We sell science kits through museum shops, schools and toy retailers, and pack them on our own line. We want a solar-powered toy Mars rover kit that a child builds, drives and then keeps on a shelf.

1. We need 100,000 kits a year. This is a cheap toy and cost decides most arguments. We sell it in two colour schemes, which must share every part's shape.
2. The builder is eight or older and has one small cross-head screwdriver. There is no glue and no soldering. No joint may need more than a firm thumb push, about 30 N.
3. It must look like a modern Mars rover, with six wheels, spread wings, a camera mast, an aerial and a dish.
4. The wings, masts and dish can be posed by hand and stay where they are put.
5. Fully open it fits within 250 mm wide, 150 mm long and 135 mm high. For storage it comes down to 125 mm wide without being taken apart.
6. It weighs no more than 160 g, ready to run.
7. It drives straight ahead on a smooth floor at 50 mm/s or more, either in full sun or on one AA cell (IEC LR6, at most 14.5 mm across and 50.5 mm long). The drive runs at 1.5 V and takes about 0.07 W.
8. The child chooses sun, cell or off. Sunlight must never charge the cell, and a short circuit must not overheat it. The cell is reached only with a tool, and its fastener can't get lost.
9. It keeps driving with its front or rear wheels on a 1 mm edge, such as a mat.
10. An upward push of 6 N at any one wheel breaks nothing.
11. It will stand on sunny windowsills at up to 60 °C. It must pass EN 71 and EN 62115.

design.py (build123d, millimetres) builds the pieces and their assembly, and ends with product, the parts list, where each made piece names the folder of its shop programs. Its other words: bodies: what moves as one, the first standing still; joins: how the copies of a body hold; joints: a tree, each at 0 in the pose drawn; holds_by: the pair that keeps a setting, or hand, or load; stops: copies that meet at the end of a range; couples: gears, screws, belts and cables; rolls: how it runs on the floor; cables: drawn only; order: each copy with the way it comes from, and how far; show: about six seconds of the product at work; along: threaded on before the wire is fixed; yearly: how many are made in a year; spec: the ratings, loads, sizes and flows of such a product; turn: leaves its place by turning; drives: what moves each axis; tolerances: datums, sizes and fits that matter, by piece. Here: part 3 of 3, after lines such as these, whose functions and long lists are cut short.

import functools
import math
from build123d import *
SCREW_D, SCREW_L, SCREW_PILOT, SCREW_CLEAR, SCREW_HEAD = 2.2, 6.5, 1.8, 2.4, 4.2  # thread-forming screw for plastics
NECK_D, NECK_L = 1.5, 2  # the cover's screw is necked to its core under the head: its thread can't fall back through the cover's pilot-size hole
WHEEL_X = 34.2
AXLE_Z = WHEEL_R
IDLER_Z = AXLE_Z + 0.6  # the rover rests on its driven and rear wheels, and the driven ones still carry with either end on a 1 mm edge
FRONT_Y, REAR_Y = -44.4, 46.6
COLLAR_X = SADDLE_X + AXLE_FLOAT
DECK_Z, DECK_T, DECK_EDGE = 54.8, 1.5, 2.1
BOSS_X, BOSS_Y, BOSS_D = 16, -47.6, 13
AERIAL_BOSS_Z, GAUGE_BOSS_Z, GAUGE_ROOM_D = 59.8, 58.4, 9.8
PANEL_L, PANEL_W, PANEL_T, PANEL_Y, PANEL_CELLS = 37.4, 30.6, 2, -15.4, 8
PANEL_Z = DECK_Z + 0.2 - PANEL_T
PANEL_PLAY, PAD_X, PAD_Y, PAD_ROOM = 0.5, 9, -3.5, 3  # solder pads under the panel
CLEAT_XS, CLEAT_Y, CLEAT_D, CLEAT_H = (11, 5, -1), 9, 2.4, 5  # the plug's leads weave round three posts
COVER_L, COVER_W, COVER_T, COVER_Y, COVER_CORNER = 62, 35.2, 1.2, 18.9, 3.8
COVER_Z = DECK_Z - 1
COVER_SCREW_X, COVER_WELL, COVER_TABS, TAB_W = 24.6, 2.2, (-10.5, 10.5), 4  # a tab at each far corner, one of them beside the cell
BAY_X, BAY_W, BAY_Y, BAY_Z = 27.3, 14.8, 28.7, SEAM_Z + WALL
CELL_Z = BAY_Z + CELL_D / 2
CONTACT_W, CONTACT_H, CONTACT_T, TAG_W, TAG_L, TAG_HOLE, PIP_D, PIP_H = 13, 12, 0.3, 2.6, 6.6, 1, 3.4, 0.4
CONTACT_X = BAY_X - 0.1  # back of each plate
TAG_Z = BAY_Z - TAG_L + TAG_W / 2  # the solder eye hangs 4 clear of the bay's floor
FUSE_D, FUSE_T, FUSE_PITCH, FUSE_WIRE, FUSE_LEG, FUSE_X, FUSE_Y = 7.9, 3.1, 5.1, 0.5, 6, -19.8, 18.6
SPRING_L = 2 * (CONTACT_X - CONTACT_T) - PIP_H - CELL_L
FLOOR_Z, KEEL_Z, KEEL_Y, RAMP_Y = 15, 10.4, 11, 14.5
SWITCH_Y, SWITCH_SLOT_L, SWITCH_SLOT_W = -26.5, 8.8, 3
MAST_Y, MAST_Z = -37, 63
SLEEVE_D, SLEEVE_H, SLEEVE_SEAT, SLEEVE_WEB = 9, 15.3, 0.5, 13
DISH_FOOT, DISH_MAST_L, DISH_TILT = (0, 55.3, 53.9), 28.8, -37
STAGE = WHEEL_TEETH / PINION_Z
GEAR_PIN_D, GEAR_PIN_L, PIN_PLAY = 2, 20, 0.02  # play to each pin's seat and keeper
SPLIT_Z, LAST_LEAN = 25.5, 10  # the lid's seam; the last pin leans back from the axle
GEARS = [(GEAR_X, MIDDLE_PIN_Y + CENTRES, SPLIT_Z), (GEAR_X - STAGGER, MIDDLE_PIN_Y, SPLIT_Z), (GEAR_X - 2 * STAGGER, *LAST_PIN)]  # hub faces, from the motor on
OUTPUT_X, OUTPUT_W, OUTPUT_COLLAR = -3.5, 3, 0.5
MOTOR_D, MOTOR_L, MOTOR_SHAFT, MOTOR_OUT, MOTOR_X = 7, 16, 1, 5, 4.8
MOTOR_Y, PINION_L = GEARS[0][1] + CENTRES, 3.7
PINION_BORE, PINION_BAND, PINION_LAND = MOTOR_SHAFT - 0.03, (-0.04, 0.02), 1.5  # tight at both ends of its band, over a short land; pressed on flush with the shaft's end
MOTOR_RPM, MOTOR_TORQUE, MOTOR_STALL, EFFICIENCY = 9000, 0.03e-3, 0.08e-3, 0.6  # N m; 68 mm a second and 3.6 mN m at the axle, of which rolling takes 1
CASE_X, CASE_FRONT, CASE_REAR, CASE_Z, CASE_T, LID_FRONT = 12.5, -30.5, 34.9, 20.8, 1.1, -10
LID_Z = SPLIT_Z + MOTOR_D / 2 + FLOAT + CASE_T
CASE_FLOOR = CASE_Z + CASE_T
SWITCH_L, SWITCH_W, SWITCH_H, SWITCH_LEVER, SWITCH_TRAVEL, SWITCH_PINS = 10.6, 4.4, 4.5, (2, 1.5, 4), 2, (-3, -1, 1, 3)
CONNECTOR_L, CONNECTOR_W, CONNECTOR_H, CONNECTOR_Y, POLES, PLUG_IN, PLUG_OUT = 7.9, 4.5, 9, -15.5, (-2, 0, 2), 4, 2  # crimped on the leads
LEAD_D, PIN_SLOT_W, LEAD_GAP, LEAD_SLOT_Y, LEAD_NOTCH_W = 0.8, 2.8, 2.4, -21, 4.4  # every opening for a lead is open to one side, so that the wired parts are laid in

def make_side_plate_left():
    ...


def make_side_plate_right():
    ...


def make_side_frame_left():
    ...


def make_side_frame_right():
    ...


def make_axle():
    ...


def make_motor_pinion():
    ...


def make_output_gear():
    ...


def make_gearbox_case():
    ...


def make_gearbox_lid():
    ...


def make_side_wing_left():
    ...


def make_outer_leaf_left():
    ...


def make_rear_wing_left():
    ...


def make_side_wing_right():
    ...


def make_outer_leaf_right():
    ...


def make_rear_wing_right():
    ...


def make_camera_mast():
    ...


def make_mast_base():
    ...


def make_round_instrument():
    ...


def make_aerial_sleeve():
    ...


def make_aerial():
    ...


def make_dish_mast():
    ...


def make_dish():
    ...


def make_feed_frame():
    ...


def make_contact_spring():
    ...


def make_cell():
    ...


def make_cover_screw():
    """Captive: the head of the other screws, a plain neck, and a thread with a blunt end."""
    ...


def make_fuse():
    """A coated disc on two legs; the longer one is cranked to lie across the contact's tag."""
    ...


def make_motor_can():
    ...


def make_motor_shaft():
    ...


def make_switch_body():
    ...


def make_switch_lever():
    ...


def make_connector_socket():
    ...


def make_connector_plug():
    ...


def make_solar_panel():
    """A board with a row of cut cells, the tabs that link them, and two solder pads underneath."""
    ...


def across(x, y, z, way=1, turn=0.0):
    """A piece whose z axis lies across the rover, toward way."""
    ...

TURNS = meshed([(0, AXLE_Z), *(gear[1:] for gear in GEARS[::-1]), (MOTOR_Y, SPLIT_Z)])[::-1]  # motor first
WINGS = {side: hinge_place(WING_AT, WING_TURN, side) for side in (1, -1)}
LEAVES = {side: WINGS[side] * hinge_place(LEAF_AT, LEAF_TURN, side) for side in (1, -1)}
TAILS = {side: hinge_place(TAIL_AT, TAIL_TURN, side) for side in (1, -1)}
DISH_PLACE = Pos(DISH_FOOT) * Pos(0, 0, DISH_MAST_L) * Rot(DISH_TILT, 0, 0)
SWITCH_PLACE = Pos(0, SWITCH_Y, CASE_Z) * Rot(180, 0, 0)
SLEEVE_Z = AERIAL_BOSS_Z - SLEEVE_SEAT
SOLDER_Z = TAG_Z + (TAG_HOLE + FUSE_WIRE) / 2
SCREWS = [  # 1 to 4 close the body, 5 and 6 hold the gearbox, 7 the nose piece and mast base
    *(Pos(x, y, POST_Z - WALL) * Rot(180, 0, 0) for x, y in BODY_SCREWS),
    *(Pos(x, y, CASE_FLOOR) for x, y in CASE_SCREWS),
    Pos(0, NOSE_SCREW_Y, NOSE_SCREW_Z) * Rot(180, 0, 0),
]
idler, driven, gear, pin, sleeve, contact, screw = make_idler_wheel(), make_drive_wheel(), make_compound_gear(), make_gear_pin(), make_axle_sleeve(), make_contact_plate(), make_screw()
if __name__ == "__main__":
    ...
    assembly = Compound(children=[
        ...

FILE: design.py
        Pos(0, 0, 0) * make_side_plate_left(),  # Side plate left-1
        Pos(0, 0, 0) * make_side_plate_right(),  # Side plate right-1
        Pos(0, 0, 0) * make_side_frame_left(),  # Side frame left-1
        Pos(0, 0, 0) * make_side_frame_right(),  # Side frame right-1
        *[across(side * WHEEL_X, y, IDLER_Z, side) * idler for y in (FRONT_Y, REAR_Y) for side in (1, -1)],  # Idler wheel
        *[across(side * WHEEL_X, 0, AXLE_Z, side) * driven for side in (1, -1)],  # Drive wheel
        across(0, 0, AXLE_Z) * make_axle(),  # Axle-1
        *[across(side * COLLAR_X, 0, AXLE_Z, side) * sleeve for side in (1, -1)],  # Axle sleeve
        across(OUTPUT_X, 0, AXLE_Z, -1) * make_output_gear(),  # Output gear-1
        Pos(0, 0, 0) * make_gearbox_case(),  # Gearbox case-1
        Pos(0, 0, 0) * make_gearbox_lid(),  # Gearbox lid-1
        *[across(*at, -1, turn) * gear for at, turn in zip(GEARS, TURNS[1:])],  # Compound gear
        *[across(-GEAR_PIN_L / 2, y, z) * pin for _, y, z in GEARS],  # Gear pin
        across(MOTOR_X, MOTOR_Y, SPLIT_Z) * make_motor_can(),  # Motor can-1
        across(MOTOR_X, MOTOR_Y, SPLIT_Z) * make_motor_shaft(),  # Motor shaft-1
        across(MOTOR_X + MOTOR_OUT, MOTOR_Y, SPLIT_Z, -1, TURNS[0]) * make_motor_pinion(),  # Motor pinion-1
        SWITCH_PLACE * make_switch_body(),  # Switch body-1
        SWITCH_PLACE * Pos(SWITCH_TRAVEL, 0, 0) * make_switch_lever(),  # Switch lever-1
        Pos(0, CONNECTOR_Y, CASE_FLOOR) * make_connector_socket(),  # Connector socket-1
        Pos(0, CONNECTOR_Y, CASE_FLOOR) * make_connector_plug(),  # Connector plug-1
        across(-CONTACT_X, BAY_Y, CELL_Z) * contact,  # Contact plate-1
        across(CONTACT_X, BAY_Y, CELL_Z, -1, 180) * contact,  # Contact plate-2
        across(CONTACT_X - CONTACT_T, BAY_Y, CELL_Z, -1) * make_contact_spring(),  # Contact spring-1
        across(CONTACT_X - CONTACT_T - SPRING_L, BAY_Y, CELL_Z, -1) * make_cell(),  # AA cell-1
        Pos(0, PANEL_Y, PANEL_Z) * make_solar_panel(),  # Solar panel-1
        Pos(FUSE_X, FUSE_Y, SOLDER_Z) * make_fuse(),  # Fuse-1
        *[place * screw for place in SCREWS],  # Screw
        Pos(COVER_SCREW_X, COVER_Y, COVER_Z - COVER_WELL + 1) * make_cover_screw(),  # Cover screw-1
        WINGS[1] * make_side_wing_left(),  # Side wing left-1
        WINGS[-1] * make_side_wing_right(),  # Side wing right-1
        LEAVES[1] * make_outer_leaf_left(),  # Outer leaf left-1
        LEAVES[-1] * make_outer_leaf_right(),  # Outer leaf right-1
        TAILS[1] * make_rear_wing_left(),  # Rear wing left-1
        TAILS[-1] * make_rear_wing_right(),  # Rear wing right-1
        Pos(0, MAST_Y, DECK_Z) * make_mast_base(),  # Mast base-1
        Pos(0, MAST_Y, MAST_Z) * make_camera_mast(),  # Camera mast-1
        Pos(-BOSS_X, BOSS_Y, GAUGE_BOSS_Z) * make_round_instrument(),  # Round instrument-1
        Pos(BOSS_X, BOSS_Y, SLEEVE_Z) * make_aerial_sleeve(),  # Aerial sleeve-1
        Pos(BOSS_X, BOSS_Y, SLEEVE_Z + SLEEVE_WEB) * make_aerial(),  # Aerial-1
        Pos(DISH_FOOT) * make_dish_mast(),  # Dish mast-1
        DISH_PLACE * make_dish(),  # Dish-1
        DISH_PLACE * make_feed_frame(),  # Feed frame-1
    ])

SLATE, GREY, WHITE, ORANGE, BLUE = "#34505f plastic", "#c4c4c4 plastic", "#f8f8f8 plastic", "#e8661c plastic", "#3fa9e2 translucent plastic"
MOULDED = {
    "Hull": ("ABS", GREY), "Deck": ("ABS", SLATE), "Nose piece": ("ABS", GREY), "Battery cover": ("ABS", WHITE),
    "Side plate left": ("ABS", ORANGE), "Side plate right": ("ABS", ORANGE), "Side frame left": ("ABS", ORANGE), "Side frame right": ("ABS", ORANGE),
    "Idler wheel": ("ABS", SLATE), "Drive wheel": ("ABS", SLATE), "Axle sleeve": ("acetal (POM)", WHITE),
    "Output gear": ("acetal (POM)", WHITE), "Compound gear": ("acetal (POM)", WHITE), "Motor pinion": ("acetal (POM)", WHITE),
    "Gearbox case": ("ABS", "#8e8e8e plastic"), "Gearbox lid": ("ABS", "#8e8e8e plastic"),
    "Side wing left": ("PC", BLUE), "Side wing right": ("PC", BLUE), "Outer leaf left": ("PC", BLUE), "Outer leaf right": ("PC", BLUE),
    "Rear wing left": ("PC", BLUE), "Rear wing right": ("PC", BLUE),
    "Mast base": ("ABS", WHITE), "Camera mast": ("ABS", WHITE), "Round instrument": ("ABS", WHITE), "Aerial sleeve": ("ABS", WHITE), "Aerial": ("ABS", ORANGE),
    "Dish mast": ("ABS", WHITE), "Dish": ("ABS", WHITE), "Feed frame": ("ABS", WHITE),
}
MOTOR = "coreless motor 7 x 16, shaft 1, solar winding 1.5 V 15 ohm, 9000 rpm at 45 mA"
SWITCH = "slide switch SP3T, 3 positions, 10.6 x 4.4, 2 mm travel, lever 4"  # 0.1 A
CONNECTOR = "keyed wire-to-wire connector, crimped, 2 mm pitch, 3 poles, 2 A"
SOLAR = "small solar panel 2 V 0.14 W, 37.4 x 30.6 x 2, epoxy"
SIDES = {1: "left", -1: "right"}
RATIO = STAGE ** 4
FOLDED = 180  # stowed: each leaf on its wing, the rear wings on the deck, then the side wings over it, edge to edge
MAST_RANGE, DISH_MAST_RANGE, DISH_RANGE = [-92, 105], [-186, 64], [-65, 114]
IDLERS = [(f"{end} {SIDES[side]} wheel", side, y) for end, y in (("front", FRONT_Y), ("rear", REAR_Y)) for side in (1, -1)]
PANELS = [  # each panel's body, the body and the copy that carry it, its hinge's place, its side, and what is folded first
    row for side, name in SIDES.items() for row in (
        (f"side wing {name}", "chassis", "Deck-1", WINGS[side], side, {f"outer leaf {name}": FOLDED}),
        (f"outer leaf {name}", f"side wing {name}", f"Side wing {name}-1", LEAVES[side], side, {}),
        (f"rear wing {name}", "chassis", "Deck-1", TAILS[side], side, {}))
]


def panel_hinge(name, on, clip_copy, place, side, first):
    """A panel's hinge; a positive angle lifts it."""
    return {"name": name, "type": "hinge", "on": on, "moves": name, "at": list((place * Pos(0, 10, 0)).position), "axis": list(Plane(place).y_dir * -side),
            "range": [0, FOLDED], "holds_by": [clip_copy, f"{name.capitalize()}-1"], **({"after": first} if first else {})}


def cross_hinge(name, on, at, **more):
    return {"name": name, "type": "hinge", "on": on, "moves": name, "at": list(at), "axis": [1, 0, 0], **more}


def lead(colour, *points):
    return {"d": LEAD_D, "finish": f"{colour} plastic", "through": [["chassis", list(at), list(way)] for at, way in points]}


def to_plug(pin, z):
    """A lead's way at height z round the deck's three posts, then through a loop that lets the deck lift 45 mm, to its pin of the plug."""
    weave = [((x, CLEAT_Y + (-1) ** k * (CLEAT_D + LEAD_D) / 2, z), (-1, 0, 0)) for k, x in enumerate(CLEAT_XS)]
    loop = [((-5, 5, z), (-0.3, -1, 0)), ((-7, -6, z), (0.6, -1, 0)), ((6, -11, z), (1, -0.2, 0)), ((12, -18, z), (0, -1, 0)), ((6, -24, z - 1), (-1, 0, -0.3))]
    return *weave, *loop, ((pin, CONNECTOR_Y - 2.5, z - 7), (0, 1, -1.5)), ((pin, CONNECTOR_Y, PLUG_TOP), DOWN)


def from_socket(pin):
    """A lead's way out of the socket's underside, and up again through the slot in front of it."""
    return ((pin, CONNECTOR_Y, CASE_FLOOR), DOWN), ((pin, (CONNECTOR_Y + LEAD_SLOT_Y) / 2, CASE_Z - 2.4), (0, -1, 0)), ((pin, LEAD_SLOT_Y, CASE_FLOOR), UP)


UP, DOWN = (0, 0, 1), (0, 0, -1)
PLUG_TOP, PIN_TOP = CASE_FLOOR + CONNECTOR_H + PLUG_OUT, CASE_Z + 3.2
TAG_X, MOTOR_END = CONTACT_X - CONTACT_T, MOTOR_X - MOTOR_L + 0.4

product = {
    "name": "Solar Mars rover kit",
    "yearly": 100000,

    "pieces": {
        **{name: {"folder": name.lower().replace(" ", "_"), "material": material, "finish": finish} for name, (material, finish) in MOULDED.items()},
        "Axle": {"folder": "axle", "material": "steel C45", "finish": "nickel"},  # cold drawn and unleaded: the child handles it
        "Contact plate": {"folder": "contact_plate", "material": "steel DC01", "finish": "nickel"},
        "Contact spring": {"folder": "contact_spring", "material": "spring steel", "finish": "nickel"},
        "Gear pin": {"bought": f"ISO2338 {GEAR_PIN_D}x{GEAR_PIN_L}"},
        "Screw": {"bought": f"TAPPING {SCREW_D}x{SCREW_L}"},
        "Cover screw": {"bought": f"captive thread-forming screw {SCREW_D} x {SCREW_L}, neck {NECK_D} x {NECK_L}, pan head, cross recess", "material": "steel", "finish": "zinc steel", "grams": 0.3,
                        "threads": [{"male": True, "d": SCREW_D, "pitch": -0.8, "from": [0, 0, -NECK_L], "to": [0, 0, -SCREW_L]}]},
        "Fuse": {"bought": "resettable fuse PTC, radial, holds 0.5 A, trips at 1 A", "material": "epoxy", "finish": "#d9b23a plastic", "grams": 0.2},
        "AA cell": {"bought": "CELL AA", "grams": 23},
        "Motor can": {"bought": MOTOR, "material": "steel, nickel plated", "finish": "nickel", "grams": 2.5},
        "Motor shaft": {"bought": MOTOR, "material": "stainless steel", "finish": "steel", "grams": 0.15},
        "Switch body": {"bought": SWITCH, "material": "zinc steel", "finish": "zinc steel", "grams": 0.46},
        "Switch lever": {"bought": SWITCH, "material": "pom", "finish": "black plastic", "grams": 0.04},
        "Connector socket": {"bought": CONNECTOR + ", socket", "material": "PA6", "finish": "white plastic", "grams": 0.2},
        "Connector plug": {"bought": CONNECTOR + ", plug", "material": "PA6", "finish": "white plastic", "grams": 0.2},
        "Solar panel": {"bought": SOLAR, "material": "silicon on fibreglass, in epoxy", "finish": "#4a3a42 plastic", "grams": 4},
    },
    "bodies": {
        "chassis": ["Hull-1"],
        "axle": ["Axle-1", "Output gear-1", "Axle sleeve-1", "Axle sleeve-2", "Drive wheel-1", "Drive wheel-2"],
        **{f"gear {k}": [f"Compound gear-{k}"] for k in (1, 2, 3)},
        "rotor": ["Motor shaft-1", "Motor pinion-1"],
        **{name: [f"Idler wheel-{k}"] for k, (name, _, _) in enumerate(IDLERS, 1)},
        **{f"{name} {side}": [f"{name.capitalize()} {side}-1"] for name in ("side wing", "outer leaf", "rear wing") for side in SIDES.values()},
        "camera mast": ["Camera mast-1"],
        "dish mast": ["Dish mast-1"],
        "dish": ["Dish-1", "Feed frame-1"],
        "switch": ["Switch lever-1"],
    },
    "joins": [
        *[[copy, "Axle-1", "press"] for copy in ("Output gear-1", "Axle sleeve-1", "Axle sleeve-2", "Drive wheel-1", "Drive wheel-2")],
        ["Motor pinion-1", "Motor shaft-1", "press"],
        ["Gearbox lid-1", "Gearbox case-1", "snap"],
        ["Switch body-1", "Gearbox case-1", "press"],
        ["Connector socket-1", "Gearbox case-1", "snap"],
        ["Connector plug-1", "Connector socket-1", "press"],  # its contacts and detent hold it, and fingers pull it out
        *[[f"Contact plate-{k}", "Deck-1", "press"] for k in (1, 2)],
        ["Contact spring-1", "Contact plate-2", "solder"],  # its end coil sits round the pip
        ["Fuse-1", "Contact plate-1", "solder"],
        ["Solar panel-1", "Deck-1", "glue"],  # double-sided tape
        *[[f"Side frame {side}-1", f"Side plate {side}-1", "snap"] for side in SIDES.values()],
        ["Round instrument-1", "Deck-1", "snap"],
        ["Aerial-1", "Deck-1", "snap"],
        ["Feed frame-1", "Dish-1", "press"],
        # These snap together and then turn, so each join spans two bodies
        *[[f"Idler wheel-{k}", f"Side frame {SIDES[side]}-1", "snap"] for k, (_, side, _) in enumerate(IDLERS, 1)],
        *[[f"{name.capitalize()}-1", clip_copy, "snap"] for name, _, clip_copy, *_ in PANELS],
        ["Camera mast-1", "Mast base-1", "snap"],
        ["Dish mast-1", "Deck-1", "snap"],
        ["Dish-1", "Dish mast-1", "snap"],
    ],
    "joints": [
        cross_hinge("axle", "chassis", (0, 0, AXLE_Z)),
        *[cross_hinge(f"gear {k}", "chassis", at) for k, at in enumerate(GEARS, 1)],
        cross_hinge("rotor", "chassis", (MOTOR_X, MOTOR_Y, SPLIT_Z)),
        *[cross_hinge(name, "chassis", (side * WHEEL_X, y, IDLER_Z)) for name, side, y in IDLERS],
        *[panel_hinge(*row) for row in PANELS],
        cross_hinge("camera mast", "chassis", (0, MAST_Y, MAST_Z), range=MAST_RANGE, holds_by=["Camera mast-1", "Mast base-1"]),
        cross_hinge("dish mast", "chassis", DISH_FOOT, range=DISH_MAST_RANGE, holds_by=["Dish mast-1", "Deck-1"]),
        cross_hinge("dish", "dish mast", DISH_PLACE.position, range=DISH_RANGE, holds_by=["Dish-1", "Dish mast-1"]),
        {"name": "switch", "type": "slide", "on": "chassis", "moves": "switch", "at": [0, SWITCH_Y, FLOOR_Z], "axis": [1, 0, 0], "range": [-SWITCH_TRAVEL, SWITCH_TRAVEL], "holds_by": ["Switch lever-1", "Switch body-1"]},
    ],
    "stops": [{"joint": name, "at": 0, "between": [f"{name.capitalize()}-1", clip_copy]} for name, _, clip_copy, *_ in PANELS],
    "couples": [
        {"follows": "gear 3", "drive": "axle", "ratio": -STAGE, "between": ["Compound gear-3", "Output gear-1"]},
        {"follows": "gear 2", "drive": "gear 3", "ratio": -STAGE, "between": ["Compound gear-2", "Compound gear-3"]},
        {"follows": "gear 1", "drive": "gear 2", "ratio": -STAGE, "between": ["Compound gear-1", "Compound gear-2"]},
        {"follows": "rotor", "drive": "gear 1", "ratio": -STAGE, "between": ["Motor pinion-1", "Compound gear-1"]},
    ],
    "drives": [{"joint": "axle", "by": ["Motor can-1", "Motor shaft-1"], "rated": round(MOTOR_TORQUE * RATIO * EFFICIENCY, 4), "peak": round(MOTOR_STALL * RATIO * EFFICIENCY, 4), "speed": round(6 * MOTOR_RPM / RATIO), "brake": False}],
    "rolls": {"along": [0, -1, 0], "wheels": [["axle", "Drive wheel-1"], ["axle", "Drive wheel-2"], *[[name, f"Idler wheel-{k}"] for k, (name, _, _) in enumerate(IDLERS, 1)]], "driven_by": "axle"},
    # Rails: the panel, 2 V and 70 mA in full sun; the AA cell, 1.5 V behind the fuse. The motor takes 45 mA, and 100 mA at stall.
    # Each plus runs through the connector to its own end pin of the switch, so the panel never charges the cell.
    # The switch's slider joins neighbouring pins. Its two inner pins are linked and feed the motor: cell, off, panel. Off is the only stop. All minus leads are joined.
    # The maker wires motor, switch and socket as one harness, and panel, contacts, fuse and plug as another; the builder only joins the plug.
    "cables": [
        lead("red", ((PAD_X, PAD_Y, PANEL_Z - 0.45), (-1, 0, -0.2)), ((4.6, PAD_Y, PANEL_Z - 1.8), (-1, 0, -0.5)), ((2.2, PAD_Y, PANEL_Z - 4.6), DOWN), ((9, -1.5, 45.4), (1, 0.3, 0)), ((17, 5.5, 45.4), (0, 1, 0)), *to_plug(POLES[2], 45.4)),  # panel plus
        lead("black", ((-PAD_X, PAD_Y, PANEL_Z - 0.45), (1, 0, -0.2)), ((-4.6, PAD_Y, PANEL_Z - 1.8), (1, 0, -0.5)), ((-2.2, PAD_Y, PANEL_Z - 4.6), DOWN), ((8, 2, 40), (1, 0.7, -0.4)), ((19.5, 14, 36.5), (0.3, 1, -0.2)), ((23, 24, TAG_Z), (0.4, 1, 0)), ((TAG_X, BAY_Y, TAG_Z - 0.3), (1, 0.6, 0))),  # panel minus
        lead("red", ((FUSE_X + FUSE_PITCH / 2, FUSE_Y + FUSE_LEG, SOLDER_Z), (1, 0.2, 0.3)), ((2, 25.5, 36.8), (1, 0, 0)), ((15.5, 18, 36.8), (0.3, -1, 0.3)), ((16, 12.5, 42), (-0.6, -0.6, 1)), *to_plug(POLES[0], 43.4)),  # cell plus, from the fuse
        lead("black", ((TAG_X, BAY_Y, TAG_Z + 0.5), (-1, -0.6, 0.1)), ((22.4, 23.5, 35.6), (-0.4, -1, 0.2)), ((20, 17, 37.6), (-0.3, -1, 0.6)), ((18, 11.5, 43), (-1, -0.5, 0.6)), *to_plug(POLES[1], 44.4)),  # minus to the plug
        lead("red", *from_socket(POLES[2]), ((2.5, -23.6, PIN_TOP + 1.4), (0, -1, 0)), ((SWITCH_PINS[3], SWITCH_Y, PIN_TOP), (0, -1, -1))),  # panel plus to the switch
        lead("red", *from_socket(POLES[0]), ((-2.5, -23.6, PIN_TOP + 1.4), (0, -1, 0)), ((SWITCH_PINS[0], SWITCH_Y, PIN_TOP), (0, -1, -1))),  # cell plus to the switch
        {**lead("red", *(((x, SWITCH_Y, PIN_TOP), (1, 0, 0)) for x in SWITCH_PINS[1:3])), "d": 0.4, "finish": "tin"},  # bare link between the switch's inner pins
        lead("red", ((SWITCH_PINS[1], SWITCH_Y, PIN_TOP), UP), ((-8, -18, 31.5), (-0.6, 1, 0)), ((-10.5, 0, LID_Z + 1), (0, 1, 0)), ((-11, 22, LID_Z + 1.6), (0, 1, 0)), ((-14.2, MOTOR_Y - 1.4, SPLIT_Z + 3.4), DOWN), ((MOTOR_END, MOTOR_Y - 1.4, SPLIT_Z), (1, 0, 0))),  # switch to the motor
        lead("black", *from_socket(POLES[1]), ((-2.5, -20.5, 29), (-0.8, 0.1, 1)), ((-6.6, -16, 32.5), (-0.4, 1, 0)), ((-9.4, 0, LID_Z + 1), (0, 1, 0)), ((-9.8, 24, LID_Z + 2.4), (0, 1, 0)), ((-14.2, MOTOR_Y + 1.4, SPLIT_Z + 3.4), DOWN), ((MOTOR_END, MOTOR_Y + 1.4, SPLIT_Z), (1, 0, 0))),  # minus to the motor
    ],
    "order": [
        {"put": ["Hull-1"]},
        {"group": "axle set", "steps": [
            {"put": ["Axle-1"]},
            {"put": ["Output gear-1"], "from": [-1, 0, 0], "travel": 40},
            {"put": ["Axle sleeve-1"], "from": [1, 0, 0], "travel": 35},
            {"put": ["Axle sleeve-2"], "from": [-1, 0, 0], "travel": 35},
            {"put": ["Drive wheel-1"], "from": [1, 0, 0], "travel": 25},
            {"put": ["Drive wheel-2"], "from": [-1, 0, 0], "travel": 25},
        ]},
        {"put": ["@axle set"], "from": UP, "travel": 40},
        {"group": "gearbox", "steps": [  # built and tested by the maker, with its harness soldered beforehand
            {"put": ["Gearbox case-1"]},
            {"group": "gear train", "steps": [
                {"put": ["Gear pin-3"]},
                {"put": ["Compound gear-3"], "from": [1, 0, 0], "travel": 25},
                *[step for k in (2, 1) for step in (
                    {"put": [f"Compound gear-{k}"], "from": [1, 0, 0], "travel": 25},
                    {"put": [f"Gear pin-{k}"], "from": [1, 0, 0], "travel": 25})],
                {"group": "motor", "steps": [{"put": ["Motor can-1", "Motor shaft-1"]}, {"put": ["Motor pinion-1"], "from": [1, 0, 0], "travel": 8}]},
                {"put": ["@motor"], "from": [0, 1, 0], "travel": 12},
            ]},
            {"put": ["@gear train"], "from": UP, "travel": 20},  # gears and motor are laid in one by one, each rolling into mesh
            {"put": ["Gearbox lid-1"], "from": UP, "travel": 15},
            {"put": ["Connector socket-1"], "from": UP, "travel": 20},
            {"put": ["Switch body-1", "Switch lever-1"], "from": DOWN, "travel": 15},
        ]},
        {"put": ["@gearbox"], "from": UP, "travel": 30},
        {"put": ["Screw-5", "Screw-6"], "from": UP, "travel": 25},
        {"put": ["Side plate left-1", "Side plate right-1"], "from": UP, "travel": 35},
        {"put": ["Connector plug-1"], "from": UP, "travel": 25},  # it hangs on the leads of the deck, which is held above it
        {"group": "deck", "steps": [
            {"put": ["Deck-1"]},
            {"group": "minus contact", "steps": [{"put": ["Contact plate-2"]}, {"put": ["Contact spring-1"], "from": [-1, 0, 0], "travel": 5}]},
            {"put": ["@minus contact"], "from": UP, "travel": 30},
            {"put": ["Contact plate-1"], "from": UP, "travel": 30},
            {"put": ["Fuse-1"], "path": [[0.5, 0, 0], [0, 0, -15]]},
            {"put": ["Solar panel-1"], "from": UP, "travel": 12},
            {"put": ["Mast base-1"], "from": UP, "travel": 15},
            {"put": ["Nose piece-1"], "from": DOWN, "travel": 25},
            {"put": ["Screw-7"], "from": DOWN, "travel": 25},
        ]},
        {"put": ["@deck"], "from": UP, "travel": 25},
        {"put": [f"Screw-{k}" for k in (1, 2, 3, 4)], "from": DOWN, "travel": 35},
        *[step for side, name, first in ((1, "left", 1), (-1, "right", 2)) for step in (
            {"group": f"{name} legs", "steps": [{"put": [f"Side frame {name}-1"]}, {"put": [f"Idler wheel-{first}", f"Idler wheel-{first + 2}"], "from": [-side, 0, 0], "travel": 16}]},
            {"put": [f"@{name} legs"], "from": [side, 0, 0], "travel": 28})],
        {"put": ["Camera mast-1"], "from": [0, 1, 0], "travel": 12},
        {"put": ["Round instrument-1"], "from": UP, "travel": 12},
        {"put": ["Aerial sleeve-1"], "from": UP, "travel": 12},
        {"put": ["Aerial-1"], "from": UP, "travel": 20},
        {"group": "dish on its mast", "steps": [
            {"put": ["Dish mast-1"]},
            {"group": "dish", "steps": [{"put": ["Dish-1"]}, {"put": ["Feed frame-1"], "from": list(Plane(DISH_PLACE).z_dir), "travel": 10}]},
            {"put": ["@dish"], "from": list(Plane(DISH_PLACE).z_dir), "travel": 12},
        ]},
        {"put": ["@dish on its mast"], "path": [[0, 0, -6], [0, 12, 0]]},
        {"put": ["AA cell-1"], "from": UP, "travel": 25},
        {"put": ["Battery cover-1"], "turn": {"at": [-COVER_L / 2, COVER_Y, COVER_Z], "axis": [0, -1, 0], "angle": 12}, "path": [[0.7, 0, 0.1], [0, 0, 15]]},
        {"put": ["Cover screw-1"], "from": UP, "travel": 12},  # the maker drives it through the cover once
        *[step for name in SIDES.values() for step in (
            {"group": f"{name} wing", "steps": [{"put": [f"Side wing {name}-1"]}, {"put": [f"Outer leaf {name}-1"], "from": UP, "travel": 8}]},
            {"put": [f"@{name} wing"], "from": UP, "travel": 10})],
        {"put": ["Rear wing left-1", "Rear wing right-1"], "from": UP, "travel": 10},
    ],
    "show": [
        {"move": {"outer leaf left": FOLDED, "outer leaf right": FOLDED, "dish": 30}, "seconds": 0.5},
        {"move": {"rear wing left": FOLDED, "rear wing right": FOLDED, "camera mast": -60, "dish mast": -45}, "seconds": 0.5},
        {"move": {"camera mast": 0, "dish mast": 0, "dish": 0}, "seconds": 0.4},
        {"move": {"side wing left": FOLDED, "side wing right": FOLDED}, "seconds": 0.6},
        {"move": {"side wing left": 0, "side wing right": 0}, "seconds": 0.6},
        {"move": {"rear wing left": 0, "rear wing right": 0}, "seconds": 0.4},
        {"move": {"outer leaf left": 0, "outer leaf right": 0, "switch": SWITCH_TRAVEL}, "seconds": 0.6},
        {"move": {"axle": 720}, "seconds": 2.4, "steady": True},
    ],
    "tolerances": {"Motor pinion": {"features": [{"at": [0, 0, PINION_LAND / 2], "d": PINION_BORE, "size": list(PINION_BAND)}]}},
    "spec": {"size": [220, 140, 119], "grams": 134, "volts": 1.5, "watts": 0.07},
}
